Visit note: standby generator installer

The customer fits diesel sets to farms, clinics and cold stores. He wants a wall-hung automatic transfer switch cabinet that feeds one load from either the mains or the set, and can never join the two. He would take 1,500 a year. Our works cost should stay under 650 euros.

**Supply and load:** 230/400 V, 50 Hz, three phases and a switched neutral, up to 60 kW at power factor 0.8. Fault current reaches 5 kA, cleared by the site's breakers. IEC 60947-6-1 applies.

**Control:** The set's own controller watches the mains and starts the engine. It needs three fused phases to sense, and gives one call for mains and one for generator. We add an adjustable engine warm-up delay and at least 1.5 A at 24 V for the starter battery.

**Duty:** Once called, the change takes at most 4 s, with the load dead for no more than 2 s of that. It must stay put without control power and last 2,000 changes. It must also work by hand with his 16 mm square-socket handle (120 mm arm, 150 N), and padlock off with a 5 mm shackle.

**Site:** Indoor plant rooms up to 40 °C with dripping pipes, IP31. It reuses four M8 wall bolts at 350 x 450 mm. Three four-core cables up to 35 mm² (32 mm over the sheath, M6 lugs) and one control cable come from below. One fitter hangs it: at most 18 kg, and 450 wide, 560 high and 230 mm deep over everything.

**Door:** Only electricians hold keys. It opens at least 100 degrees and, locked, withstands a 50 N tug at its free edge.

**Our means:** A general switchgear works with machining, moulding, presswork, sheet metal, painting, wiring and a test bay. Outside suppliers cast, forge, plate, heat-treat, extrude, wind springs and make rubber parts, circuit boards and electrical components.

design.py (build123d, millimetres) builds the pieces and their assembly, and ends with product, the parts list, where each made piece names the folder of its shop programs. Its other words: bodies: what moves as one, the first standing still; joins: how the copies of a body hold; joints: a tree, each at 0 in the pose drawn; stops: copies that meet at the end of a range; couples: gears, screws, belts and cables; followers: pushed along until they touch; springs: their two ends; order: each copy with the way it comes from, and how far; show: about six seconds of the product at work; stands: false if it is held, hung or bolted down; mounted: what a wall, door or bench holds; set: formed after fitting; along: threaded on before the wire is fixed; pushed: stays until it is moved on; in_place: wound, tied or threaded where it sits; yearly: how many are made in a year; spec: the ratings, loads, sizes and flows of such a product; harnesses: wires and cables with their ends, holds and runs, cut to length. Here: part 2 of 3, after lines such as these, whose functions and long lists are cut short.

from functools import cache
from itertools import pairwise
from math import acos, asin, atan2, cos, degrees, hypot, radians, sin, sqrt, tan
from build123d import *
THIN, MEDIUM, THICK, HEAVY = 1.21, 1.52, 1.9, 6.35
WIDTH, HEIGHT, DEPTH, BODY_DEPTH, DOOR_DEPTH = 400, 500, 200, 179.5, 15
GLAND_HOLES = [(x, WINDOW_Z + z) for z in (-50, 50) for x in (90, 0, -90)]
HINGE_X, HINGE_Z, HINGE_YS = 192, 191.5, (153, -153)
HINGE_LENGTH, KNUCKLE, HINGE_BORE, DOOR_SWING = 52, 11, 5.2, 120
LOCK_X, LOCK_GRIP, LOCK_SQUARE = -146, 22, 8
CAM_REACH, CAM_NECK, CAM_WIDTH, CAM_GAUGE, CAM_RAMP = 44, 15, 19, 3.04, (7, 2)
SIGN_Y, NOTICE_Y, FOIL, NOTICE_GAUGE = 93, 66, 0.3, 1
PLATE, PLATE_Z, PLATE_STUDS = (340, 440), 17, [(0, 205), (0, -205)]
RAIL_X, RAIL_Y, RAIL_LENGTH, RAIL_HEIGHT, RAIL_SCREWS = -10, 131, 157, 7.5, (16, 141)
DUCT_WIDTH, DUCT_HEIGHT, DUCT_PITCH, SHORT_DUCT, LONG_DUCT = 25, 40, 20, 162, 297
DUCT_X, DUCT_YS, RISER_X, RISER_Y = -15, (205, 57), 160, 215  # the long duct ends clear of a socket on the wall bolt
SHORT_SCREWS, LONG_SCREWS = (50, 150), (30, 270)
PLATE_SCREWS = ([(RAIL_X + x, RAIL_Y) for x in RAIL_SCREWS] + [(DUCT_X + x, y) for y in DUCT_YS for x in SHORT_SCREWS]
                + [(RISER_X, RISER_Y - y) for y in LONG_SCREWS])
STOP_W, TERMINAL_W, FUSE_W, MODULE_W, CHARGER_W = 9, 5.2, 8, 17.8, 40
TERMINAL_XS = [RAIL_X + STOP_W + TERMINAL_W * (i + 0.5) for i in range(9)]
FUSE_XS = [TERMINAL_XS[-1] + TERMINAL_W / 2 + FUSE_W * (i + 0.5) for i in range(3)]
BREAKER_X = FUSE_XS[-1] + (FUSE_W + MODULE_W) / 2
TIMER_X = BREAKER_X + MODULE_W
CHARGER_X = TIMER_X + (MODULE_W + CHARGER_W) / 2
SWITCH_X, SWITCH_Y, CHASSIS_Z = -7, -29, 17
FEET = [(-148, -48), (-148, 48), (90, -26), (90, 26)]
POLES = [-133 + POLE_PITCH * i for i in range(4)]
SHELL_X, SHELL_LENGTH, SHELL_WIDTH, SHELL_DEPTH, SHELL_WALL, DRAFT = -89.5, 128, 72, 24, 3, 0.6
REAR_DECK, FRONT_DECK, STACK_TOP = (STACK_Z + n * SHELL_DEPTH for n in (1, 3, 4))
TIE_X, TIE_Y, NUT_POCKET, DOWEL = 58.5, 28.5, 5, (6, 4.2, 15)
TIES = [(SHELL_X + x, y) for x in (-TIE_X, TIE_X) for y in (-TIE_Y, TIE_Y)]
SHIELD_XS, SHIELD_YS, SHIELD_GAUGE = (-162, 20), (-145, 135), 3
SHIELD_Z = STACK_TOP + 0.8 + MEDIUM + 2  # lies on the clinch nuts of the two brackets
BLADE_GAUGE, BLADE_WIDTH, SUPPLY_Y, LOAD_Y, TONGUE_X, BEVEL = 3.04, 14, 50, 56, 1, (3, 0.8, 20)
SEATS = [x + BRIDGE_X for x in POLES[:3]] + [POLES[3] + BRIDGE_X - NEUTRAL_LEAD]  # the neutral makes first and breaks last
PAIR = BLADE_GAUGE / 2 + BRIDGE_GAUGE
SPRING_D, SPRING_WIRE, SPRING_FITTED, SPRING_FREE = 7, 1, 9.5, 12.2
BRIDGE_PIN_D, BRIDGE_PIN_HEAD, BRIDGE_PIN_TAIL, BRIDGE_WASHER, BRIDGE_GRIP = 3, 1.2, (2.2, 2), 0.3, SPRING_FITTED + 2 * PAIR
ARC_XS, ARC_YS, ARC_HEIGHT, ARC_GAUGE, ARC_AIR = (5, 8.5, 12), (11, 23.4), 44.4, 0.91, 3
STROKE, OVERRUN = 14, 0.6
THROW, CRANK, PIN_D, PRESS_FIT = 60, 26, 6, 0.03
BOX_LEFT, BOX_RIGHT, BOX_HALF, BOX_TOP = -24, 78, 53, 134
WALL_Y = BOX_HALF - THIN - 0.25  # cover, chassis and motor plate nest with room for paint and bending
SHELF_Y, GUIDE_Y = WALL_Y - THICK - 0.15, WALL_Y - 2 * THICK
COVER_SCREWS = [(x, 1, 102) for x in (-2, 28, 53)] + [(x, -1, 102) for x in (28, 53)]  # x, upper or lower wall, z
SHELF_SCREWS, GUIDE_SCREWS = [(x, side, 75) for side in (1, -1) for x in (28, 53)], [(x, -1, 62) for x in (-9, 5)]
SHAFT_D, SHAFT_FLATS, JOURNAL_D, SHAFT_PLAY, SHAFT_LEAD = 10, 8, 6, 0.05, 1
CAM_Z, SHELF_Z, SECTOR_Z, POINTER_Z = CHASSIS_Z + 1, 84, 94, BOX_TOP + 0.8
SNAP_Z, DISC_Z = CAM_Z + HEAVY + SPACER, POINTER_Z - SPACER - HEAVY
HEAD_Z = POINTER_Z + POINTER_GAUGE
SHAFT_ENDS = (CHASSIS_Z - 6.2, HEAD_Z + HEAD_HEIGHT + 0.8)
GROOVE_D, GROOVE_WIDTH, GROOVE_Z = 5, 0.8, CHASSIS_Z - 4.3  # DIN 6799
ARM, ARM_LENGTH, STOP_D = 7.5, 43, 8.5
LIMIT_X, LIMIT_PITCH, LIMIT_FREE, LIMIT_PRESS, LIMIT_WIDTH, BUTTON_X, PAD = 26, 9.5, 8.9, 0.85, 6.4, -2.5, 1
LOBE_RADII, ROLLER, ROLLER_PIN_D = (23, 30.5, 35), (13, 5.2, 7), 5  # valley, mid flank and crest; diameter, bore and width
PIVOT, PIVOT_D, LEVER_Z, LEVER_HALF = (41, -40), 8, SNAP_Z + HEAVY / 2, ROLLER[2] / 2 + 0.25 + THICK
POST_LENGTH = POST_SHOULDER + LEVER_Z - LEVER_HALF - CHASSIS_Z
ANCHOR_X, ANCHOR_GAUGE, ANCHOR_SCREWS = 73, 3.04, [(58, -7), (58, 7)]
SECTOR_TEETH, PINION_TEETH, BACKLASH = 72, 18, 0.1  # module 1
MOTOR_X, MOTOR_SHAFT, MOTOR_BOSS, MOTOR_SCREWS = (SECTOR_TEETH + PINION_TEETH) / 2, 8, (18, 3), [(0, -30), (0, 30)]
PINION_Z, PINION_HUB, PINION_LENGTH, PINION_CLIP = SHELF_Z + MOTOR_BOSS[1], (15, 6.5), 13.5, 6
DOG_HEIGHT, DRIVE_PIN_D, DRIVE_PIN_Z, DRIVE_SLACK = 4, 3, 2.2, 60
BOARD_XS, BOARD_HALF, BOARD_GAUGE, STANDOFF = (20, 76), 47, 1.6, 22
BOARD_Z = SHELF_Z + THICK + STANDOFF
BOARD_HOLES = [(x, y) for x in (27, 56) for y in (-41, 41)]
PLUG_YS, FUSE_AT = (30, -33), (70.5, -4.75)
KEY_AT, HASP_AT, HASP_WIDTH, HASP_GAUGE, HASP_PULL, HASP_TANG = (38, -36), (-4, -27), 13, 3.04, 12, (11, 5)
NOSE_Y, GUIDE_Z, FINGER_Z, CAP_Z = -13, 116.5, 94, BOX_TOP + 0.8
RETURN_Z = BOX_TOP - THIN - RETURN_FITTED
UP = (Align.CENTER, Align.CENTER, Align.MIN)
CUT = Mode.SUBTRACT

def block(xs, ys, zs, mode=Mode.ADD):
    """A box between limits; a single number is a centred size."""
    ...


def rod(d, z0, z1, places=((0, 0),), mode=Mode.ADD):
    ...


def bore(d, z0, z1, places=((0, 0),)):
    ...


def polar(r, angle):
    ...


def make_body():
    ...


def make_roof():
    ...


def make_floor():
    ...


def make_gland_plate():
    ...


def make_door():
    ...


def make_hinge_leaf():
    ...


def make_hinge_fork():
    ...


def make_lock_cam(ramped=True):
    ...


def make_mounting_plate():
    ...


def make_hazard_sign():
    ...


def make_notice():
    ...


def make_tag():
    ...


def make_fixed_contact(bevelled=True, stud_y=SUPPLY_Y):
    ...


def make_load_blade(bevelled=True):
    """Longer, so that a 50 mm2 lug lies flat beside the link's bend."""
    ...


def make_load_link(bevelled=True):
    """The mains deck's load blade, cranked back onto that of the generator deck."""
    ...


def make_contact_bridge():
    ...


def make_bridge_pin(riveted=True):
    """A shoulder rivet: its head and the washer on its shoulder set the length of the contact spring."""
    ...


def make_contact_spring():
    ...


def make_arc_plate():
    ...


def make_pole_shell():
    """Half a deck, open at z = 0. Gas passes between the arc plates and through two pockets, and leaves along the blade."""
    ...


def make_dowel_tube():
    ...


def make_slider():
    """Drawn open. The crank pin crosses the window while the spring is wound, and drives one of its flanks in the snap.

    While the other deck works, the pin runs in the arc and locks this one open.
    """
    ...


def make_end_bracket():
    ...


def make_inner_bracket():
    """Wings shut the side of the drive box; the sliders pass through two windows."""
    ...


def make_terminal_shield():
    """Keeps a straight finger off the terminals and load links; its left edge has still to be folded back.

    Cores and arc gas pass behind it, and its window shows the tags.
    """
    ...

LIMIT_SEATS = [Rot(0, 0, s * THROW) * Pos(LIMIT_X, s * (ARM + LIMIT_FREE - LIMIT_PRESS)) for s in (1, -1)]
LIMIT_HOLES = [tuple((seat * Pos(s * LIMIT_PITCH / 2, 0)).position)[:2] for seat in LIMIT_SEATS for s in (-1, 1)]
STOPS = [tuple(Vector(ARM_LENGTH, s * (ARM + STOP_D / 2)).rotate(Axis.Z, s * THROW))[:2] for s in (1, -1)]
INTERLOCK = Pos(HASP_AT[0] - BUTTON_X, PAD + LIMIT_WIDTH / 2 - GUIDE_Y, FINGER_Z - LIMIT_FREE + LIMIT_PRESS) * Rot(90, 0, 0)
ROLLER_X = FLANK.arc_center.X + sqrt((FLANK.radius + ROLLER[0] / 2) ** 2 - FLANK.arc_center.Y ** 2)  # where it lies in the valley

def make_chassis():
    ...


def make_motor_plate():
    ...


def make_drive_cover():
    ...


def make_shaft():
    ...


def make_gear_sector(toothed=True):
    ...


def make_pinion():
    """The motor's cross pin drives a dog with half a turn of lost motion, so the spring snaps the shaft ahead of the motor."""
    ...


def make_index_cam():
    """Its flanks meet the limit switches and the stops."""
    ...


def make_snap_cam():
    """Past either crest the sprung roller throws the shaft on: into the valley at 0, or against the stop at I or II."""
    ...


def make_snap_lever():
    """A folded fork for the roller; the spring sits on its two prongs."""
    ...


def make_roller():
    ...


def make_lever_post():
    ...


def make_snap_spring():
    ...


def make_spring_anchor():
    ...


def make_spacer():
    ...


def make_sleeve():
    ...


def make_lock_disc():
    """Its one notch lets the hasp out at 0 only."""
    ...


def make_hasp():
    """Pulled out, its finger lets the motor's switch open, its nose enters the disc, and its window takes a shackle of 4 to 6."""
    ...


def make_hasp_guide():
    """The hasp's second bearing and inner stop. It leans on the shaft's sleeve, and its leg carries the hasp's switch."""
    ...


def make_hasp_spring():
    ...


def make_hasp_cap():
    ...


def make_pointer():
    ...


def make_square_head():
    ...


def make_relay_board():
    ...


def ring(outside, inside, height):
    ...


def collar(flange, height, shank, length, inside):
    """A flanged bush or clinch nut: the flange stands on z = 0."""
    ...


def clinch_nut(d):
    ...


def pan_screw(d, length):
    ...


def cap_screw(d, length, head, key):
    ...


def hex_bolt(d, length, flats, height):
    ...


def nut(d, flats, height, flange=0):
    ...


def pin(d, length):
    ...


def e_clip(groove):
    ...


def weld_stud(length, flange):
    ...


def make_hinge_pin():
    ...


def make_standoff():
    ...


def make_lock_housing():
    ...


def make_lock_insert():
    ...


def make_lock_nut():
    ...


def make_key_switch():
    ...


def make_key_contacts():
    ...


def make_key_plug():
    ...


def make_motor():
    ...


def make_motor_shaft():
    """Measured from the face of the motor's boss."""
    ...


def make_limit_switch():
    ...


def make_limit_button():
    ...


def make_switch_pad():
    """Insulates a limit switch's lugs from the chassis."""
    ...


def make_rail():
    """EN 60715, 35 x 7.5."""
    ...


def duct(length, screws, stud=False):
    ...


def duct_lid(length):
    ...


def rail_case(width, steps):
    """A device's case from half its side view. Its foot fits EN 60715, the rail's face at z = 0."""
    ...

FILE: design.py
def screw_clamps(xs, y, face, end, d):
    """Sunk screws in a device's front, each over a wire entry in its end."""
    places = [(x, y) for x in xs]
    bore(d, face - 2, face, places)
    with Locations(*places):
        block(0.7 * d, 0.6, (face - 3, face), CUT)
    with Locations(*[(x, end, face - 9) for x in xs]):
        Box(d, 8, 5, mode=CUT)


def make_end_stop():
    with BuildPart() as stop:
        rail_case(STOP_W, [(22, 20), (12, 28)])
        bore(5, 25, 28, [(0, 8)])
        block(0.8, (6, 10), (24, 25), CUT)
    return stop.part


def make_terminal():
    with BuildPart() as terminal:
        rail_case(TERMINAL_W, [(26.5, 26), (20, 30)])
        block(TERMINAL_W - 0.6, 9, (30, 31))  # marker
        for y, size in ((9, 2), (13.5, 3.4), (17.5, 2), (23, 3.6)):
            with GridLocations(0, 2 * y, 1, 2):
                block(3.4, size, (25, 30), CUT)
        with Locations((0, 26.5, 21), (0, -26.5, 21)):
            Box(3.8, 8, 5, mode=CUT)
    return terminal.part


def make_fuse_terminal():
    with BuildPart() as holder:
        rail_case(FUSE_W, [(31, 36), (25, 36), (25, 42)])
        block(4, (-4, 8), (39, 42), CUT)
        bore(3, 39, 42, [(0, 16), (0, -18)])
        for side in (-1, 1):
            screw_clamps([0], side * 28, 36, side * 31, 4)
    return holder.part


def make_breaker():
    with BuildPart() as case:
        rail_case(MODULE_W, [(41, 44), (22.5, 44), (22.5, 66)])
        block(14.2, (-18, -2), (56, 66), CUT)
        block((-7, -2), (10, 12.5), (65, 66), CUT)  # window of the contact indicator
        for side in (-1, 1):
            screw_clamps([0], side * 32, 44, side * 41, 7.5)
    return case.part


def make_breaker_toggle():
    with BuildPart() as toggle:
        rod(12, -7, 7, [Plane.YZ])
        block(14, 4, (0, 14))
    return toggle.part


def make_timer():
    with BuildPart() as case:
        rail_case(MODULE_W, [(45, 30), (34, 30), (34, 48), (22.5, 48), (22.5, 60)])
        screw_clamps((-5, 5), 28, 48, 34, 4)
        screw_clamps((-5, 0, 5), -28, 48, -34, 4)
        bore(2, 59, 60, [(-4.5, -17), (4.5, -17)])  # lamps
    return case.part


def make_timer_knob():
    with BuildPart() as knob:
        rod(7.5, 0, 2)
        block(1, 6, (1, 2), CUT)
    return knob.part


def make_charger():
    with BuildPart() as case:
        rail_case(CHARGER_W, [(45, 94), (43, 96)])
        screw_clamps([5 * i - 12.5 for i in range(6)], 39, 96, 45, 4)
        screw_clamps((-7.5, 0, 7.5), -38, 96, -45, 4.5)
        block(32, 64, (95.7, 96), CUT)
        bore(4.5, 92, 96, [(-8.5, 10)])  # voltage trimmer
        bore(2.5, 94, 96, [(-7.5, 21)])  # lamp
    return case.part


def make_tie_mount():
    with BuildPart() as mount:
        block(20, 20, (0, 1.5))
        block(8, 4, (0, 4.5))
        block(3, 4, (1.5, 2.6), CUT)
    return mount.part


def make_key_tie():
    with BuildPart() as tie:
        with BuildSketch(Plane.YZ), Locations((-6, 14.5)):
            RectangleRounded(24, 26, 4)
            RectangleRounded(22, 24, 3, mode=CUT)
        extrude(amount=1.25, both=True)
        block(4.5, (-4, 0), (27, 31))
    return tie.part


def make_door_key():
    """Hangs from the origin, inside its bow."""
    with BuildPart() as key:
        with BuildSketch(), Locations((0, -7)):
            Ellipse(18, 10)
            Ellipse(15, 7, mode=CUT)
        extrude(amount=1.5, both=True)
        rod(9, 15, 56, [Plane.XZ])
        bore(3.2, 46, 56, [Plane.XZ])
        block(13.5, (-56, -49), 2.2)
    return key.part


def make_switch_key():
    with BuildPart() as key:
        block(16, (-15, 5), 3)
        fillet(key.edges().filter_by(Axis.Z), 5)
        block(6, (-40, -15), 1.6)
        bore(7, -2, 2, [(0, -1.5)])
    return key.part


# ---- Places

CABINET = Pos(0, DEPTH / 2, HEIGHT / 2 + 5.6) * Rot(90, 0, 0)
DOOR = CABINET * Pos(0, 0, DEPTH)
LOCK = DOOR * Pos(LOCK_X, 0)
UNDERSIDE = CABINET * Pos(0, -HEIGHT / 2) * Rot(90, 0, 0)
PANEL = CABINET * Pos(0, 0, PLATE_Z)
RAIL = PANEL * Pos(0, RAIL_Y, RAIL_HEIGHT)
TOGGLE = RAIL * Pos(BREAKER_X, -10, 62)
KNOBS = [RAIL * Pos(TIMER_X - 1.5, y, 60) for y in (1, 11.5)]
SWITCH = PANEL * Pos(SWITCH_X, SWITCH_Y)
SHAFT = SWITCH * Rot(0, 0, -THROW)  # at II: the load is on the generator
PINION = SWITCH * Pos(MOTOR_X, 0, PINION_Z) * Rot(0, 0, 180 / PINION_TEETH)
ROTOR = PINION * Rot(0, 0, DRIVE_SLACK - 90)  # where the last snap left the motor behind
LEVER, POST = SWITCH * Pos(0, 0, LEVER_Z), SWITCH * Pos(*PIVOT, CHASSIS_Z)
ANCHOR = LEVER * Pos(ANCHOR_X, 0) * Rot(0, -90, 0)
KEY_SWITCH = SWITCH * Pos(*KEY_AT, BOX_TOP)
KEYS = PANEL * Pos(112, -22)
KEY_RING = KEYS * Pos(0, -27.6, 9)
FLIP = Rot(180, 0, 0)
HINGES = [CABINET * Pos(HINGE_X, y, HINGE_Z) for y in HINGE_YS]
SIDE_WALL = [CABINET * Pos(WIDTH / 2 - THIN, y, z) * Rot(0, -90, 0) for y, z in ((-195, 56), (-152, 112), (-176, 156))]
EARTHS = [*SIDE_WALL[1:], DOOR * Pos(152, -203, -THIN) * FLIP]
DUCTS = [PANEL * Pos(DUCT_X, y) for y in DUCT_YS]
RISER = PANEL * Pos(RISER_X, RISER_Y) * Rot(0, 0, -90)
DECKS = [SWITCH * Pos(0, 0, z) for z in (REAR_DECK, FRONT_DECK)]
HALVES = [deck * turn for deck in DECKS for turn in (FLIP, Pos())]
CONTACTS = [deck * Pos(x - shut, 0) for deck, shut in zip(DECKS, (STROKE, 0)) for x in SEATS]
# Terminals for load, generator and mains: the place of each stud, and the copper that it passes
STUDS = [(deck * Pos(x, y, -BLADE_GAUGE / 2), n * BLADE_GAUGE)
         for deck, y, n in ((DECKS[0], -LOAD_Y, 2), (DECKS[0], SUPPLY_Y, 1), (DECKS[1], SUPPLY_Y, 1)) for x in POLES]
LIMITS = [SWITCH * seat * Pos(0, 0, CHASSIS_Z + PAD + LIMIT_WIDTH / 2) * turn for seat, turn in zip(LIMIT_SEATS, (FLIP, Pos()))] + [SWITCH * INTERLOCK]
PRESSED = (0, LIMIT_PRESS, LIMIT_PRESS)


def through_walls(holes, half):
    return [SWITCH * Pos(x, side * half, z) * Rot(-90 * side, 0, 0) for x, side, z in holes]


if __name__ == "__main__":
    m4_screw, m5_screw, flange_nut, washer = pan_screw(4, 8), pan_screw(5, 10), nut(6, 10, 6, 14.2), ring(12, 6.4, 1.6)
    spring_washer = ring(7.6, 4.1, 0.9)
    shell, slider, blade, bridge, arc_plate, terminal = make_pole_shell(), make_slider(), make_fixed_contact(), make_contact_bridge(), make_arc_plate(), make_terminal()
    assembly = Compound(children=[
        CABINET * make_body(),  # Body-1
        CABINET * make_roof(),  # Roof-1
        CABINET * make_floor(),  # Floor-1
        UNDERSIDE * make_gland_plate(),  # Gland plate-1
        *[UNDERSIDE * Pos(*p, THIN) * ring(10, 5.3, 0.6) for p in GLAND_HOLES[::5]],  # Floor washer
        *[UNDERSIDE * Pos(*p, THIN + 0.6) * m5_screw for p in GLAND_HOLES[::5]],  # Floor screw
        *[UNDERSIDE * Pos(*p, -THIN) * FLIP * nut(5, 8, 5, 11.8) for p in GLAND_HOLES[::5]],  # Floor nut
        *[place * make_hinge_leaf() for place in HINGES],  # Hinge leaf
        *[place * make_hinge_fork() for place in HINGES],  # Hinge fork
        *[place * Pos(0, -HINGE_LENGTH / 2) * Rot(90, 0, 0) * make_hinge_pin() for place in HINGES],  # Hinge pin
        DOOR * make_door(),  # Door-1
        DOOR * Pos(0, SIGN_Y) * make_hazard_sign(),  # Hazard sign-1
        DOOR * Pos(0, NOTICE_Y) * make_notice(),  # Notice-1
        LOCK * make_lock_housing(),  # Lock housing-1
        LOCK * make_lock_insert(),  # Lock insert-1
        LOCK * Pos(0, 0, -THIN) * FLIP * make_lock_nut(),  # Lock nut-1
        LOCK * Pos(0, 0, -LOCK_GRIP - CAM_GAUGE) * make_lock_cam(),  # Lock cam-1
        LOCK * Pos(0, 0, -LOCK_GRIP - CAM_GAUGE - 1.2) * ring(15, 5.3, 1.2),  # Cam washer-1
        LOCK * Pos(0, 0, -LOCK_GRIP - CAM_GAUGE - 2.4) * ring(9.2, 5.1, 1.2),  # Cam lock washer-1
        LOCK * Pos(0, 0, -LOCK_GRIP - CAM_GAUGE - 2.4) * FLIP * hex_bolt(5, 10, 8, 3.5),  # Cam screw-1
        SIDE_WALL[0] * ring(11, 6, 10),  # Earth boss-1
        *[place * weld_stud(16, 12) for place in EARTHS],  # Earth stud
        *[place * Pos(0, 0, 1) * washer for place in EARTHS],  # Earth washer
        *[place * Pos(0, 0, 2.6) * flange_nut for place in EARTHS],  # Earth nut
        *[CABINET * Pos(*p, THIN) * weld_stud(25, 7.5) for p in PLATE_STUDS],  # Plate stud
        *[PANEL * Pos(*p, -THICK) * FLIP * flange_nut for p in PLATE_STUDS],  # Backing nut
        *[PANEL * Pos(p) * flange_nut for p in PLATE_STUDS],  # Plate nut
        PANEL * make_mounting_plate(),  # Mounting plate-1
        *[SWITCH * Pos(*p, -THICK) * FLIP * clinch_nut(5) for p in FEET],  # Clinch nut
        *[PANEL * Pos(*p, -THICK) * FLIP * clinch_nut(4) for p in PLATE_SCREWS],  # Panel nut
        PANEL * Pos(RAIL_X, RAIL_Y) * make_rail(),  # Rail-1
        *[place * duct(SHORT_DUCT, SHORT_SCREWS, stud=True) for place in DUCTS],  # Short duct
        *[place * duct_lid(SHORT_DUCT) for place in DUCTS],  # Short duct lid
        RISER * duct(LONG_DUCT, LONG_SCREWS),  # Long duct-1
        RISER * duct_lid(LONG_DUCT),  # Long duct lid-1
        *[PANEL * Pos(*p, 1) * m4_screw for p in PLATE_SCREWS],  # Panel screw
        RAIL * Pos(RAIL_X + STOP_W / 2, 0) * make_end_stop(),  # End stop-1
        *[RAIL * Pos(x, 0) * terminal for x in TERMINAL_XS],  # Rail terminal
        *[RAIL * Pos(x, 0) * make_fuse_terminal() for x in FUSE_XS],  # Fuse terminal
        RAIL * Pos(BREAKER_X, 0) * make_breaker(),  # Breaker-1
        TOGGLE * Rot(35, 0, 0) * make_breaker_toggle(),  # Breaker toggle-1
        RAIL * Pos(TIMER_X, 0) * make_timer(),  # Timer-1
        *[place * make_timer_knob() for place in KNOBS],  # Timer knob
        RAIL * Pos(CHARGER_X, 0) * make_charger(),  # Charger-1
        SWITCH * make_chassis(),  # Chassis-1
        *[SWITCH * Pos(*p, THICK) * m5_screw for p in FEET],  # Chassis screw
        *[place * shell for place in HALVES],  # Pole shell
        *[HALVES[i] * Pos(x, 0) * blade for i in (1, 3) for x in POLES],  # Fixed contact
        *[HALVES[0] * Pos(x, 0) * make_load_blade() for x in POLES],  # Load blade
        *[HALVES[2] * Pos(x, 0) * make_load_link() for x in POLES],  # Load link
        *[place * Pos(x + a, 0) * Rot(0, 90, 0) * arc_plate for place in HALVES for x in POLES for a in ARC_XS],  # Arc plate
        *[deck * Pos(*p, -DOWEL[2] / 2) * make_dowel_tube() for deck in DECKS for p in TIES],  # Dowel tube
        DECKS[0] * Pos(-STROKE, 0) * FLIP * slider,  # Slider-1
        DECKS[1] * slider,  # Slider-2
        *[place * Pos(0, 0, z) * bridge for z in (-PAIR, BLADE_GAUGE / 2) for place in CONTACTS],  # Contact bridge
        *[place * Pos(0, 0, PAIR) * make_contact_spring() for place in CONTACTS],  # Contact spring
        *[place * Pos(0, 0, PAIR + SPRING_FITTED) * make_bridge_pin() for place in CONTACTS],  # Bridge pin
        *[place * Pos(0, 0, -PAIR) * FLIP * ring(5, BRIDGE_PIN_TAIL[0], BRIDGE_WASHER) for place in CONTACTS],  # Bridge washer
        SWITCH * Pos(SHELL_X, 0) * Rot(0, 0, 180) * make_end_bracket(),  # End bracket-1
        SWITCH * Pos(SHELL_X, 0) * make_inner_bracket(),  # Inner bracket-1
        *[SWITCH * Pos(*p, CHASSIS_Z - THICK - 1) * ring(12, 4.3, 1) for p in TIES],  # Tie washer
        *[SWITCH * Pos(*p, CHASSIS_Z - THICK - 1.9) * spring_washer for p in TIES],  # Tie lock washer
        *[SWITCH * Pos(*p, CHASSIS_Z - THICK - 1.9) * FLIP * cap_screw(4, 100, 7, 3) for p in TIES],  # Tie screw
        *[SWITCH * Pos(*p, STACK_TOP - NUT_POCKET) * Rot(0, 0, 30) * nut(4, 7, 3.2) for p in TIES],  # Tie nut
        *[SWITCH * Pos(*p, SHIELD_Z - 2) * clinch_nut(4) for p in TIES],  # Shield nut
        SWITCH * Pos(0, 0, SHIELD_Z) * make_terminal_shield(),  # Terminal shield-1
        *[SWITCH * Pos(*p, SHIELD_Z + SHIELD_GAUGE) * pan_screw(4, 6) for p in TIES],  # Shield screw
        *[place * Cylinder(3, 20, align=UP) for place, _ in STUDS],  # Terminal stud
        *[place * Pos(0, 0, grip) * washer for place, grip in STUDS],  # Terminal washer
        *[place * Pos(0, 0, grip + 1.6) * ring(11.8, 6.1, 1.6) for place, grip in STUDS],  # Lock washer
        *[place * Pos(0, 0, grip + 3.2) * nut(6, 10, 5.2) for place, grip in STUDS],  # Terminal nut
        SWITCH * Pos(0, 0, CHASSIS_Z) * collar(12, 1, JOURNAL_D + 2, 3, JOURNAL_D),  # Rear bush-1
        SWITCH * Pos(0, 0, SHELF_Z + THICK) * collar(18, 1, SHAFT_D + 2, 6, SHAFT_D),  # Front bush-1
        *[SWITCH * Pos(*p, CHASSIS_Z) * cap_screw(5, 10, STOP_D, 4) for p in STOPS],  # Stop post
        *[SWITCH * Pos(*p, CHASSIS_Z - THICK) * FLIP * nut(5, 8, 6.2) for p in STOPS],  # Stop nut
        *[place * Pos(0, 0, side * (LIMIT_WIDTH + PAD) / 2) * make_switch_pad() for place, side in zip(LIMITS, (1, -1, 1))],  # Switch pad
        *[place * make_limit_switch() for place in LIMITS],  # Limit switch
        *[place * Pos(0, -press) * make_limit_button() for place, press in zip(LIMITS, PRESSED)],  # Limit button
        *[SWITCH * Pos(*p, CHASSIS_Z + PAD + LIMIT_WIDTH) * pan_screw(2, 12) for p in LIMIT_HOLES],  # Limit screw
        *[SWITCH * Pos(*p, CHASSIS_Z - THICK) * FLIP * nut(2, 4, 2.2) for p in LIMIT_HOLES],  # Limit nut
        *[LIMITS[2] * Pos(side * LIMIT_PITCH / 2, 0, -LIMIT_WIDTH / 2) * FLIP * pan_screw(2, 10) for side in (-1, 1)],  # Interlock screw
        SHAFT * make_shaft(),  # Shaft-1
        SWITCH * Pos(0, 0, CHASSIS_Z - THICK) * FLIP * ring(14, 8.1, 1.5),  # Thrust washer-1
        SWITCH * Pos(0, 0, GROOVE_Z) * Rot(0, 0, 90) * e_clip(GROOVE_D),  # Shaft clip-1
        SHAFT * Pos(0, 0, CAM_Z) * make_index_cam(),  # Index cam-1
        *[SHAFT * Pos(0, 0, z + HEAVY) * make_spacer() for z in (CAM_Z, DISC_Z)],  # Spacer
        SHAFT * Pos(0, 0, SNAP_Z) * make_snap_cam(),  # Snap cam-1
        SHAFT * Pos(*polar(CRANK, -THROW / 2), SNAP_Z - 0.5) * pin(PIN_D, 16),  # Rear crank pin-1
        POST * Pos(0, 0, POST_LENGTH) * FLIP * make_lever_post(),  # Lever post-1
        POST * Pos(0, 0, POST_LENGTH) * ring(10, 5.3, 1),  # Post washer-1
        POST * Pos(0, 0, POST_LENGTH + 1) * cap_screw(5, 35, 8.5, 4),  # Post screw-1
        POST * Pos(0, 0, -THICK) * FLIP * nut(5, 8, 6.2),  # Post nut-1
        LEVER * make_snap_lever(),  # Snap lever-1
        LEVER * Pos(ROLLER_X, 0, -ROLLER[2] / 2) * make_roller(),  # Roller-1
        LEVER * Pos(ROLLER_X, 0, LEVER_HALF - 12) * pin(ROLLER_PIN_D, 12),  # Roller pin-1
        ANCHOR * make_snap_spring(),  # Snap spring-1
        ANCHOR * clinch_nut(6),  # Spring boss-1
        SWITCH * make_spring_anchor(),  # Spring anchor-1
        *[SWITCH * Pos(*p, CHASSIS_Z + ANCHOR_GAUGE) * clinch_nut(4) for p in ANCHOR_SCREWS],  # Anchor nut
        *[SWITCH * Pos(*p, CHASSIS_Z - THICK - 0.9) * spring_washer for p in ANCHOR_SCREWS],  # Anchor lock washer
        *[SWITCH * Pos(*p, CHASSIS_Z - THICK - 0.9) * FLIP * m4_screw for p in ANCHOR_SCREWS],  # Anchor screw
        SHAFT * Pos(0, 0, SECTOR_Z) * make_gear_sector(),  # Gear sector-1
        SHAFT * Pos(*polar(CRANK, THROW / 2), SECTOR_Z - 7) * pin(PIN_D, 14),  # Front crank pin-1
        SHAFT * Pos(0, 0, SECTOR_Z + HEAVY) * make_sleeve(),  # Sleeve-1
        SHAFT * Pos(0, 0, DISC_Z) * make_lock_disc(),  # Lock disc-1
        SHAFT * Pos(0, 0, POINTER_Z) * make_pointer(),  # Pointer-1
        SHAFT * Pos(0, 0, HEAD_Z) * make_square_head(),  # Square head-1
        SHAFT * Pos(0, 0, SHAFT_ENDS[1]) * ring(12, 4.3, 1),  # Head washer-1
        SHAFT * Pos(0, 0, SHAFT_ENDS[1] + 1) * spring_washer,  # Head lock washer-1
        SHAFT * Pos(0, 0, SHAFT_ENDS[1] + 1.9) * m4_screw,  # Head screw-1
        SWITCH * make_motor_plate(),  # Motor plate-1
        *[place * FLIP * clinch_nut(4) for place in through_walls(SHELF_SCREWS, SHELF_Y - THICK) + through_walls(GUIDE_SCREWS, GUIDE_Y)],  # Wall nut
        *[place * spring_washer for place in through_walls(SHELF_SCREWS + GUIDE_SCREWS, WALL_Y)],  # Wall lock washer
        *[place * m4_screw for place in through_walls(SHELF_SCREWS + GUIDE_SCREWS, WALL_Y + 0.9)],  # Wall screw
        SWITCH * Pos(MOTOR_X, 0, SHELF_Z) * make_motor(),  # Motor-1
        ROTOR * make_motor_shaft(),  # Motor shaft-1
        ROTOR * Pos(-MOTOR_SHAFT / 2 + 0.3, 0, DRIVE_PIN_Z) * Rot(0, 90, 0) * pin(DRIVE_PIN_D, 12),  # Drive pin-1
        *[SWITCH * Pos(MOTOR_X, y, SHELF_Z + THICK) * spring_washer for _, y in MOTOR_SCREWS],  # Motor lock washer
        *[SWITCH * Pos(MOTOR_X, y, SHELF_Z + THICK + 0.9) * m4_screw for _, y in MOTOR_SCREWS],  # Motor screw
        PINION * make_pinion(),  # Pinion-1
        PINION * Pos(0, 0, PINION_LENGTH + 0.2) * e_clip(PINION_CLIP),  # Pinion clip-1
        *[SWITCH * Pos(*p, SHELF_Z) * FLIP * clinch_nut(3) for p in BOARD_HOLES],  # Standoff nut
        *[SWITCH * Pos(*p, SHELF_Z + THICK) * make_standoff() for p in BOARD_HOLES],  # Standoff
        SWITCH * Pos(0, 0, BOARD_Z) * make_relay_board(),  # Relay board-1
        *[SWITCH * Pos(*p, BOARD_Z + BOARD_GAUGE) * pan_screw(3, 6) for p in BOARD_HOLES],  # Board screw
        SWITCH * make_hasp(),  # Hasp-1
        SWITCH * make_hasp_guide(),  # Hasp guide-1
        SWITCH * Pos(*HASP_AT, RETURN_Z) * make_hasp_spring(),  # Hasp spring-1
        SWITCH * Pos(*HASP_AT, CAP_Z) * make_hasp_cap(),  # Hasp cap-1
        SWITCH * make_drive_cover(),  # Drive cover-1
        *[place * FLIP * clinch_nut(4) for place in through_walls(COVER_SCREWS, WALL_Y - THICK)],  # Cover nut
        *[place * ring(8, 4.3, 0.5) for place in through_walls(COVER_SCREWS, BOX_HALF)],  # Cover washer
        *[place * pan_screw(4, 6) for place in through_walls(COVER_SCREWS, BOX_HALF + 0.5)],  # Cover screw
        KEY_SWITCH * make_key_switch(),  # Key switch-1
        KEY_SWITCH * make_key_contacts(),  # Key switch block-1
        KEY_SWITCH * make_key_plug(),  # Key plug-1
        KEY_SWITCH * Pos(0, 0, -THIN) * FLIP * nut(19, 22, 3),  # Key switch nut-1
        *[SWITCH * Pos(p) * make_tag() for p in ((SHELL_X, 15, STACK_TOP), (SHELL_X, -15, STACK_TOP), (-78, 79, 0))],  # Tag
        KEYS * make_tie_mount(),  # Tie mount-1
        KEYS * make_key_tie(),  # Key tie-1
        KEY_RING * Torus(11.7, 0.8),  # Key ring-1
        *[KEY_RING * Rot(0, 0, a) * Pos(0, -11.7) * Rot(0, 50, 0) * make_switch_key() for a in (-20, 20)],  # Switch key
        KEYS * Pos(0, -16.6, 21.5) * Rot(0, 0, 20) * make_door_key(),  # Door key-1
    ])


# ---- Product

FRONT, BACK, RIGHT, LEFT, ABOVE, BELOW = (0, -1, 0), (0, 1, 0), (1, 0, 0), (-1, 0, 0), (0, 0, 1), (0, 0, -1)
BEIGE, STEEL, TURNED = "#cfc795 paint", "steel DC01", "free-cutting steel 11SMnPb30"


def at(frame, x=0, y=0, z=0):
    return [round(v, 3) for v in (frame * Pos(x, y, z)).position]


def copies(name, last, first=1):
    return [f"{name}-{i}" for i in range(first, last + 1)]


def put(names, way=FRONT, travel=40):
    return {"put": names if isinstance(names, list) else [names], "from": way, "travel": travel}


def both_walls(name, upper, last):
    return put(copies(name, upper), ABOVE), put(copies(name, last, upper + 1), BELOW)


def group(name, first, *steps):
    return {"group": name, "steps": [{"put": [first]}, *steps]}


def thread(male, d, pitch, z0, z1, x=0, y=0):
    return {"male": male, "d": d, "pitch": pitch, "from": [x, y, z0], "to": [x, y, z1]}


def unit(name, material, finish, grams, *threads):
    return {"bought": name, "material": material, "finish": finish, "grams": grams, "threads": list(threads)}


def joint(name, kind, on, place, axis, span, **more):
    return {"name": name, "type": kind, "on": on, "moves": name, "at": place, "axis": axis, "range": span, **more}


def four(name, n):
    return copies(name, 4 * n, 4 * n - 3)


def moving_contacts(n):
    return [f"Slider-{n}", *four("Contact bridge", n + 2),
            *[c for name in ("Contact bridge", "Contact spring", "Bridge pin", "Bridge washer") for c in four(name, n)]]


def deck_steps(n, blades, links=()):
    """Blades and slider n go between two shells. Tongues and bridges get contact grease, and the arc plates go in with the slider shut."""
    return [put(four("Dowel tube", n)), *[group(f"blade {i}", BLADES[i - 1], put(f"Terminal stud-{i}", BACK)) for i in blades],
            put([f"@blade {i}" for i in blades] + list(links)),
            group(f"slider {n}", f"Slider-{n}", put(four("Contact bridge", n), BACK), put(four("Contact bridge", n + 2)),
                  put(four("Contact spring", n)), put(four("Bridge washer", n), BACK), put(four("Bridge pin", n))),
            {"put": [f"@slider {n}"], "path": [[STROKE, 0, 0], [0, -50, 0]][n - 1:]},
            put(copies("Arc plate", 24 * n, 24 * n - 23)) | {"aside": {c: [-STROKE, 0, 0] for c in moving_contacts(n) if n == 2}},
            put(f"Pole shell-{2 * n}")]


BLADES = copies("Load blade", 4) + copies("Fixed contact", 8)
MADE = {  # contacts run in contact grease, and cams, pins and gears in bearing grease
    (STEEL, BEIGE): ["Body", "Roof", "Floor", "Gland plate", "Door", "Hinge leaf", "Hinge fork"],
    (STEEL, "zinc steel"): ["Lock cam", "Chassis", "Motor plate", "Arc plate", "Snap lever", "Hasp guide"],
    ("structural steel S355", "zinc steel"): ["Hasp", "Spring anchor", "Spacer", "Sleeve"],
    ("cold-heading steel C10C", "zinc steel"): ["Bridge pin"],
    ("bearing steel 100Cr6", "hardened steel"): ["Roller"],
    (STEEL, "black paint"): ["End bracket", "Inner bracket"],
    (STEEL, "#3b3c46 paint"): ["Drive cover"],
    ("galvanised steel DX51D", "zinc steel"): ["Mounting plate"],
    ("steel C45", "blackened steel"): ["Pinion"],
    ("alloy steel 42CrMo4", "blackened steel"): ["Shaft", "Index cam", "Snap cam", "Gear sector", "Lock disc"],  # cut from quenched and tempered stock
    (TURNED, "zinc steel"): ["Lever post", "Square head"],
    ("copper ETP", "silver-plated"): ["Fixed contact", "Load blade", "Load link", "Contact bridge"],
    ("spring steel", "steel"): ["Contact spring", "Hasp spring", "Snap spring"],
    ("BMC", "#f4eed6 plastic"): ["Pole shell"],
    ("SMC", "#f4eed6 plastic"): ["Slider"],
    ("G10 laminate", "#b9c48a plastic"): ["Dowel tube"],
    ("ABS", "#f4eed6 plastic"): ["Pointer"],
    ("ABS", "#f2dc1e plastic"): ["Hasp cap"],
    ("ABS", "#bdbab0 plastic"): ["Notice"],
    ("PVC", "#f7ec3a plastic"): ["Hazard sign"],
    ("PVC", "black plastic"): ["Tag"],
    ("PC V0", "black plastic"): ["Switch pad"],
    ("PC V0", "white plastic"): ["Terminal shield"],
    ("FR4", "green plastic"): ["Relay board"]}
STANDARD = {
    "ISO7045 M5x10": ["Floor screw", "Chassis screw"], "ISO7045 M3x6": ["Board screw"],
    "ISO7045 M2x12": ["Limit screw"], "ISO7045 M2x10": ["Interlock screw"], "ISO10511 M2": ["Limit nut"],
    "ISO7045 M4x8": ["Panel screw", "Wall screw", "Motor screw", "Head screw", "Anchor screw"], "ISO7045 M4x6": ["Cover screw", "Shield screw"],
    "ISO4762 M4x100": ["Tie screw"], "ISO4032 M4": ["Tie nut"], "ISO4017 M5x10": ["Cam screw"],
    "STUD M6x20": ["Terminal stud"], "ISO4032 M6": ["Terminal nut"], "ISO7089 M6": ["Terminal washer", "Earth washer"],
    "ISO4762 M5x10": ["Stop post"], "ISO4762 M5x35": ["Post screw"], "ISO7089 M5": ["Post washer"], "ISO7040 M5": ["Stop nut", "Post nut"],
    "ISO7089 M2": ["Bridge washer"], "DIN6799 5": ["Shaft clip"], "DIN6799 6": ["Pinion clip"],
    "RIVET 5x52": ["Hinge pin"],  # 52 is its grip as set; the blank is 58 long
    "CLINCH M6": ["Spring boss"], "CLINCH M5": ["Clinch nut"], "CLINCH M4": ["Panel nut", "Wall nut", "Cover nut", "Anchor nut", "Shield nut"], "CLINCH M3": ["Standoff nut"]}
QUARTER_TURN = "quarter-turn cabinet lock M22, 3 mm double bit, grip 22, with O-ring"
GEAR_MOTOR = ("reversible spur gear motor 230 V 40 W short duty, 30 rpm, 2.4 N m, 60 x 74 x 37, cross-drilled shaft, "
              "with capacitor, thermal cut-out and a clutch that frees the shaft when off")
MICROSWITCH = "limit microswitch with pin button and solder lugs, changeover, 5 A 250 V"
KEYED = "key switch 19 mm, on-off, 2 A 250 V"
BREAKER, TIMER = "circuit breaker 1-pole C6 230 V", "rail timer relay 230 V 1 W, on-delay, one changeover 8 A"
UNITS = {
    "Lock housing": unit(QUARTER_TURN, "zinc", "chrome", 38, thread(True, 22, 1.5, 0, -18)),
    "Lock insert": unit(QUARTER_TURN, "zinc", "chrome", 20, thread(False, 5, 0.8, -LOCK_GRIP - 2.8, -LOCK_GRIP + 8)),
    "Lock nut": unit("lock body nut M22 x 1.5", "steel", "zinc steel", 9, thread(False, 22, 1.5, 0, 5)),
    "Cam washer": unit("large washer M5, ISO 7093", "steel", "zinc steel", 1.5),
    **dict.fromkeys(["Head washer", "Tie washer"], unit("large washer M4, ISO 7093", "steel", "zinc steel", 0.8)),
    "Lock washer": unit("spring lock washer M6, DIN 127 B, 6.1 x 11.8 x 1.6", "spring steel", "zinc steel", 0.8),
    "Cam lock washer": unit("spring lock washer M5, DIN 127 B, 5.1 x 9.2 x 1.2", "spring steel", "zinc steel", 0.4),
    **dict.fromkeys(["Tie lock washer", "Head lock washer", "Wall lock washer", "Motor lock washer", "Anchor lock washer"],
                    unit("spring lock washer M4, DIN 127 B, 4.1 x 7.6 x 0.9", "spring steel", "zinc steel", 0.2)),
    **{name: unit(f"serrated lock washer M{d}, DIN 6798 A", "spring steel", "zinc steel", 0.2)  # they earth painted sheet
       for name, d in (("Cover washer", 4), ("Floor washer", 5))},
    "Thrust washer": unit("shim washer 8 x 14 x 1.5, DIN 988", "steel", "steel", 1.2),
    **{name: unit(f"hardened dowel pin {d} m6 x {n}, steel, ISO 8734", "hardened steel", "steel", round(d * d * n / 160, 1))
       for name, d, n in (("Rear crank pin", PIN_D, 16), ("Front crank pin", PIN_D, 14), ("Roller pin", ROLLER_PIN_D, 12), ("Drive pin", DRIVE_PIN_D, 12))},
    "Earth boss": unit("round weld nut M6, 11 x 10", "mild steel S235", BEIGE, 5, thread(False, 6, 1, 0, 10)),
    **{name: unit(f"weld stud M6 x {n}, {kind}, steel 4.8, copper plated", "mild steel S235", "copper plated steel", n / 5, thread(True, 6, 1, 2, n))
       for name, n, kind in (("Earth stud", 16, "earthing flange 12"), ("Plate stud", 25, "ISO 13918 PT"))},
    **dict.fromkeys(["Earth nut", "Backing nut", "Plate nut"],
                    unit("serrated flange nut M6, class 8, zinc plated, DIN 6923", "steel", "zinc steel", 3.8, thread(False, 6, 1, 0, 6))),
    "Floor nut": unit("serrated flange nut M5, class 8, zinc plated, DIN 6923", "steel", "zinc steel", 2, thread(False, 5, 0.8, 0, 5)),
    "Standoff": unit("brass board pillar M3 x 22, stud and socket", "brass", "brass", 4.5,
                     thread(True, 3, 0.5, 0, -6), thread(False, 3, 0.5, STANDOFF, STANDOFF - 6)),
    "Rear bush": unit("flanged plain bush 6 x 8 x 4, flange 12, plastic", "acetal (POM)", "dark grey plastic", 0.3),
    "Front bush": unit("flanged plain bush 10 x 12 x 7, flange 18, plastic", "acetal (POM)", "dark grey plastic", 0.6),
    "Limit switch": unit(MICROSWITCH, "pbt", "black plastic", 1.6),
    "Limit button": unit(MICROSWITCH, "pbt", "red plastic", 0.02),
    "Motor": unit(GEAR_MOTOR, "steel", "zinc steel", 620, *[thread(False, 4, 0.7, 0, -8, *p) for p in MOTOR_SCREWS]),
    "Motor shaft": unit(GEAR_MOTOR, "steel", "steel", 10),
    "Key switch": unit(KEYED, "zinc", "chrome", 16, thread(True, 19, 1, 0, -10)),
    "Key switch block": unit(KEYED, "pbt", "black plastic", 2),
    "Key plug": unit(KEYED, "zinc", "chrome", 8),
    "Key switch nut": unit("panel nut M19 x 1", "brass", "nickel", 3, thread(False, 19, 1, 0, 3)),
    "Rail": unit("DIN rail 35 x 7.5, EN 60715, slotted, cut to 157", "steel", "zinc steel", 50),
    "Short duct": unit("slotted wiring duct 25 x 40, cut to 162", "PVC", "#8d8b90 plastic", 22),
    "Long duct": unit("slotted wiring duct 25 x 40, cut to 297", "PVC", "#8d8b90 plastic", 40),
    "Short duct lid": unit("wiring duct lid 25, cut to 162", "PVC", "#8d8b90 plastic", 8),
    "Long duct lid": unit("wiring duct lid 25, cut to 297", "PVC", "#8d8b90 plastic", 14),
    "End stop": unit("rail end clamp, screwed", "PA6 V0", "#77787a plastic", 10),
    "Rail terminal": unit("rail spring terminal 2.5 mm2 24 A 800 V", "PA6 V0", "#77787a plastic", 7),
    "Fuse terminal": unit("rail fuse terminal 500 V with fuse 2 A", "PA6 V0", "#8c8d8c plastic", 17),
    "Breaker": unit(BREAKER, "PA6-GF30 V0", "#cfcbbf plastic", 95),
    "Breaker toggle": unit(BREAKER, "PA6-GF30 V0", "#f5cc14 plastic", 2),
    "Timer": unit(TIMER, "PC V0", "#d5d2c8 plastic", 65),
    "Timer knob": unit(TIMER, "PC V0", "#3c3f9a plastic", 0.2),
    "Charger": unit("rail power supply 230 V to 24 V 1.7 A 40 W, 40 x 90 x 100", "PC V0", "#dcd9cf plastic", 300),
    "Tie mount": unit("adhesive cable tie mount 20 x 20", "PA6", "white plastic", 1),
    "Key tie": unit("nylon tie band 2.5 wide, closed to a loose loop", "PA6", "white plastic", 0.3),
    "Key ring": unit("split key ring 25", "spring steel", "nickel", 1.2),
    "Switch key": unit("flat key with moulded head", "brass", "black plastic", 4),
    "Door key": unit("double-bit cabinet key 3 mm", "zinc", "chrome", 22)}


def wire_end(copy, by, frame, xs, y, z, out):
    """Wires that end side by side on one part."""
    pins = {str(n): at(frame, x, y, z) for n, x in enumerate(xs, 1)}
    return {"on": copy, "by": by, "at": at(frame, sum(xs) / len(xs), y, z), "out": out, "pins": pins}


def lug(copy, frame, z, out):
    return {"on": copy, "by": "ring M6", "at": at(frame, z=z), "out": out, "row": Plane(frame).z_dir}


def run(frame, start, points, end, slack=0, **more):
    """Wires bent by hand along these points, or hanging free at the length slack."""
    return {"via": [start, slack, *[at(frame, *p) for p in points], end], "dressed": not slack, **more}

def control_loom():
    # Mains sensing, charger, timer and the two calls
    top, middle, level, spine, wrap = *DUCT_YS, 22, SWITCH_Y + SUPPLY_Y + 12, {"cover": "white spiral"}
    clamps = {  # device, x of its wires, y and z of their entries, the duct slot that they take
        "x1": ("Rail terminal-2", TERMINAL_XS[:3], 26.5, 21, 5), "x4": ("Rail terminal-5", TERMINAL_XS[3:6], 26.5, 21, 25),
        "x7": ("Rail terminal-8", TERMINAL_XS[6:], 26.5, 21, 45), "fused": ("Fuse terminal-2", FUSE_XS, 31, 27, 65),
        "q_out": ("Breaker-1", [BREAKER_X], 41, 35, 85), "coil": ("Timer-1", [TIMER_X - 5, TIMER_X + 5], 34, 39, 105),
        "dc": ("Charger-1", [CHARGER_X - 12.5, CHARGER_X + 2.5], 45, 87, 125), "fuses": ("Fuse terminal-2", FUSE_XS, -31, 27, 45),
        "q_in": ("Breaker-1", [BREAKER_X], -41, 35, 85), "delay": ("Timer-1", [TIMER_X - 5, TIMER_X], -34, 39, 105),
        "ac": ("Charger-1", [CHARGER_X, CHARGER_X + 7.5], -45, 87, 125)}
    ends = {"j1": {"board": "Relay board-1", "ref": "J1"}, "j2": {"board": "Relay board-1", "ref": "J2"}}
    holds = {"riser": {"at": at(PANEL, RISER_X, middle, level), "along": BELOW}, "plugs": {"at": at(PANEL, 100, -36, 75), "along": FRONT}}
    runs = []
    for name, (copy, xs, y, z, slot) in clamps.items():
        side, duct_y, node = (1, top, f"top{max(slot, 25)}") if y > 0 else (-1, middle, f"middle{slot}")
        ends[name] = wire_end(copy, "ferrule", RAIL, xs, y, z, (0, 0, side))
        holds[node] = {"at": at(PANEL, max(slot, 25), duct_y + 3 * side, level), "along": RIGHT}
        over = [(slot, duct_y - side * 17, 45)] * (z > DUCT_HEIGHT)
        runs.append(run(PANEL, name, [*over, (slot, duct_y - side * 15, 28), (slot, duct_y - side * 7, 26)], node))
    for row, duct_copy, slots in (("top", "Short duct-1", range(25, 126, DUCT_PITCH)), ("middle", "Short duct-2", (45, 85, 105, 125))):
        runs += [run(PANEL, f"{row}{a}", [], f"{row}{b}", **{"in": duct_copy}) for a, b in pairwise(slots)]
    for bolt, name in enumerate(("gen_n", "l1", "l2", "l3", "n"), 8):
        pole, z, back = (bolt - 1) % 4, *((FRONT_DECK, -12) if bolt > 8 else (REAR_DECK, 15))
        x, node = SWITCH_X + POLES[pole], f"pole{max(pole, 1)}"
        ends[name] = lug(f"Terminal stud-{bolt}", *STUDS[bolt - 1], ABOVE)
        holds[node] = {"at": at(PANEL, SWITCH_X + POLES[max(pole, 1)] - 8, spine, 68), "along": RIGHT}
        runs.append(run(PANEL, name, [(x, spine + 14, z + 2), (x - 8, spine + 14, z + back), *[(x - 8, spine, 68)] * (pole == 0)], node))
    runs += [run(PANEL, "pole1", [], "pole2", **wrap), run(PANEL, "pole2", [], "pole3", **wrap),
             run(PANEL, "pole3", [(-40, spine, 66), (-10, spine, 50), (25, 32, level), (25, middle - 3, level)], "middle45", **wrap),
             run(PANEL, "top125", [(RISER_X, top, level)], "riser", **{"in": "Long duct-1"}), run(PANEL, "middle125", [], "riser"),
             run(PANEL, "riser", [(RISER_X, -45, 26), (140, -45, 26), (130, -41, 45), (100, -36, 52)], "plugs", **wrap),
             run(PANEL, "plugs", [(106, -20, 108), (104, SWITCH_Y + PLUG_YS[0], 114)], "j1"),
             run(PANEL, "plugs", [(104, -48, 105), (102, SWITCH_Y + PLUG_YS[1], 114)], "j2")]
    # The set's own controller watches the three fused phases on terminals 1 to 3, and starts, cools and stops the engine.
    # It calls for I with mains L1 on terminal 4, or for II with the generator's fused L1 on 6, which the timer delays while the engine warms
    chains = {"L1": "l1.1 q_in.1 fuses.1", "L2": "l2.1 fuses.2", "L3": "l3.1 fuses.3", "N": "j1.1 n.1 ac.1 x4.2", "CHARGER": "q_out.1 ac.2",
              **{f"SENSE{n}": f"fused.{n} x1.{n}" for n in (1, 2, 3)}, "CALL_I": "x4.1 j1.3", "CALL_II": "x4.3 coil.1 delay.2",
              "WARM": "delay.1 j2.3", "GEN_N": "j2.1 gen_n.1 coil.2 x7.1", "0V": "dc.2 x7.2", "+24V": "dc.1 x7.3"}
    wires = [[net, a, b, "0.75 mm2 white", 1.7 if "V" in net else 0.5] for net, chain in chains.items() for a, b in pairwise(chain.split())]
    return {"name": "Control loom", "after": "Charger-1", "ends": ends, "holds": holds, "runs": runs, "wires": wires}


def drive_loom():
    # Each limit switch lies in the feed of one motor winding
    ends = {f"limit{n}": wire_end(f"Limit switch-{n}", "solder", place, (-8, 8), -7, 0, (-0.5, -0.5, side * 0.7)) | {"after": "Limit screw-1"}
            for n, place, side in zip((1, 2), LIMITS, (1, -1))}
    ends |= {"j3": {"board": "Relay board-1", "ref": "J3"},
             "motor": {"on": "Motor-1", "by": "lead", "at": at(SWITCH, MOTOR_X - 30, 24, 66), "out": LEFT, "row": FRONT}}
    return {"name": "Drive loom", "after": "Board screw-1", "ends": ends,
            "holds": {"fork": {"at": at(SWITCH, -6, 43, 70), "along": FRONT},
                      "wall": {"by": "glue", "on": "Chassis-1", "at": at(SWITCH, 9, 46.5, 92), "along": FRONT},  # keeps it off the gear
                      "web": {"by": "glue", "on": "Inner bracket-1", "at": at(SWITCH, -20.6, -30, 58), "along": ABOVE}},
            "runs": [run(SWITCH, "limit1", [(-15, 44, 32), (-15, 44, 50)], "fork"), run(SWITCH, "motor", [(2, 28, 64)], "fork"),
                     run(SWITCH, "limit2", [(-15, -44, 32), (-18, -43, 54)], "web"), run(SWITCH, "web", [(-20, 28, 58)], "fork"),
                     run(SWITCH, "fork", [], "wall"), run(SWITCH, "wall", [(7, 45, 110), (0, 28, 113)], "j3")],
            "wires": [[net, a, b, f"0.5 mm2 {colour}", 0.2] for net, a, b, colour in (
                ("GO_I", "j3.2", "limit1.1", "brown"), ("RUN_I", "limit1.2", "j3.1", "red"), ("RUN_I", "j3.1", "motor.1", "red"),
                ("GO_II", "j3.4", "limit2.1", "black"), ("RUN_II", "limit2.2", "j3.3", "grey"), ("RUN_II", "j3.3", "motor.2", "grey"),
                ("MOTOR_N", "j3.5", "motor.3", "blue"))]}


KEY_LEADS = {"name": "Key leads", "after": "Board screw-1",  # the key switch and the hasp's switch lie in series in the motor's feed
             "ends": {"j4": {"board": "Relay board-1", "ref": "J4"},
                      "key": wire_end("Key switch block-1", "solder", KEY_SWITCH * Rot(0, 0, 90), (-3.5, 3.5), 1.5, -18, LEFT),
                      "hasp": wire_end("Limit switch-3", "solder", LIMITS[2], (-8, 0.8), -7, 0, ABOVE) | {"after": "Interlock screw-1"}},
             "holds": {"wall": {"by": "glue", "on": "Chassis-1", "at": at(SWITCH, 15, -47.4, 92), "along": FRONT},
                       "fork": {"at": at(SWITCH, 16, -44, 108), "along": FRONT}},
             "runs": [run(SWITCH, "hasp", [(0, -33, 72), (13, -38, 70), (15, -46, 76)], "wall"), run(SWITCH, "wall", [], "fork"),
                      run(SWITCH, "j4", [(10, -18, 109), (12, -36, 107)], "fork"),
                      run(SWITCH, "fork", [(16, -44, 126), (18, -26, 128), (18, -24, 117), (22, -35, 116)], "key", slack=70)],
             "wires": [[net, a, b, "0.5 mm2 brown", 0.2]
                       for net, a, b in (("LINE", "j4.2", "key.1"), ("KEYED", "key.2", "hasp.1"), ("AUTO", "hasp.2", "j4.1"))]}
EARTH_STRAP = {"name": "Earth strap",
               "ends": {"wall": lug("Earth stud-2", EARTHS[1], 2.6, BELOW), "door": lug("Earth stud-3", EARTHS[2], 2.6, ABOVE)},
               "runs": [run(CABINET, "wall", [(185, -205, 158), (165, -185, 165), (152, -172, 185)], "door", slack=135)],
               "wires": [["PE", "wall.1", "door.1", "2.5 mm2 flex green-yellow"]]}
BUTTONS, RATIO = ("limit I", "limit II", "hasp switch"), SECTOR_TEETH / PINION_TEETH

product = {
    "name": "Automatic transfer switch cabinet",
    "yearly": 1500,
    "pieces": {**{name: {"folder": name.lower().replace(" ", "_"), "material": material, "finish": finish, "set": name == "Bridge pin"}
                  for (material, finish), names in MADE.items() for name in names},
               **{name: {"bought": size} for size, names in STANDARD.items() for name in names}, **UNITS},
    "bodies": {
        "cabinet": ["Body-1"],
        "door": ["Door-1", *copies("Hinge fork", 2), "Hazard sign-1", "Notice-1", "Lock housing-1", "Lock nut-1",
                 "Earth stud-3", "Earth washer-3", "Earth nut-3"],
        "lock": ["Lock insert-1", "Lock cam-1", "Cam washer-1", "Cam lock washer-1", "Cam screw-1"],
        "transfer": ["Shaft-1", "Index cam-1", "Snap cam-1", "Rear crank pin-1", "Gear sector-1", "Front crank pin-1", "Sleeve-1", "Lock disc-1",
                     *copies("Spacer", 2), "Pointer-1", "Head washer-1", "Head lock washer-1", "Head screw-1", "Shaft clip-1"],
        "motor": ["Motor shaft-1", "Drive pin-1", "Pinion clip-1"], "pinion": ["Pinion-1"], "head": ["Square head-1"],
        "snap lever": ["Snap lever-1", "Roller pin-1", "Snap spring-1"], "roller": ["Roller-1"],
        "generator poles": moving_contacts(1), "mains poles": moving_contacts(2),
        "hasp": ["Hasp-1", "Hasp cap-1"], **{name: [f"Limit button-{n}"] for n, name in enumerate(BUTTONS, 1)},
        "auto-manual": ["Key plug-1"], "breaker": ["Breaker toggle-1"], "delay": ["Timer knob-1"], "delay range": ["Timer knob-2"]},
    "joins": [
        *[[c, "Body-1", "weld"] for c in ("Roof-1", "Floor-1")],  # spot welds on the laps, TIG at the mitres
        *[[c, "Body-1", "weld"] for c in ("Earth boss-1", *copies("Hinge leaf", 2), *copies("Earth stud", 2), *copies("Plate stud", 2))],
        *[[c, "Door-1", "weld"] for c in ("Earth stud-3", *copies("Hinge fork", 2))],
        *[[c, sheet, "press"] for name, n, sheet in (  # clinched: the sheet flows into a groove in the shank
            ("Clinch nut", 4, "Mounting plate-1"), ("Panel nut", 8, "Mounting plate-1"), ("Cover nut", 5, "Chassis-1"), ("Wall nut", 4, "Motor plate-1"),
            ("Standoff nut", 4, "Motor plate-1"), ("Anchor nut", 2, "Spring anchor-1"), ("Spring boss", 1, "Spring anchor-1")) for c in copies(name, n)],
        *[[c, "Hasp guide-1", "press"] for c in copies("Wall nut", 6, 5)],
        *[[c, "End bracket-1", "press"] for c in copies("Shield nut", 2)],
        *[[c, "Inner bracket-1", "press"] for c in copies("Shield nut", 4, 3)],
        *[[c, blade, "press"] for c, blade in zip(copies("Terminal stud", 12), BLADES)],  # their ribbed heads sink flush into the copper
        *[[c, c.replace("pin", "washer"), "stake"] for c in copies("Bridge pin", 8)],
        ["Rear bush-1", "Chassis-1", "press"], ["Front bush-1", "Motor plate-1", "press"],
        ["Roller pin-1", "Snap lever-1", "press"], ["Drive pin-1", "Motor shaft-1", "press"],
        ["Rear crank pin-1", "Snap cam-1", "press"], ["Front crank pin-1", "Gear sector-1", "press"], ["Hasp cap-1", "Hasp-1", "glue"],
        ["Hazard sign-1", "Door-1", "glue"], ["Notice-1", "Door-1", "glue"], ["Tag-1", "Pole shell-4", "glue"], ["Tag-2", "Pole shell-4", "glue"],
        ["Tag-3", "Mounting plate-1", "glue"], ["Tie mount-1", "Mounting plate-1", "glue"],
        # Device feet have sprung catches, and the end stop is also screwed tight
        *[[c, "Rail-1", "snap"] for c in ("Breaker-1", "Timer-1", "Charger-1", "End stop-1", *copies("Rail terminal", 9), *copies("Fuse terminal", 3))],
        *[[c.replace("duct", "duct lid"), c, "snap"] for c in ("Long duct-1", *copies("Short duct", 2))],
        ["Key tie-1", "Tie mount-1", "linked"], ["Key ring-1", "Key tie-1", "linked"], ["Door key-1", "Key tie-1", "linked"],
        *[[c, "Key ring-1", "linked"] for c in copies("Switch key", 2)]],
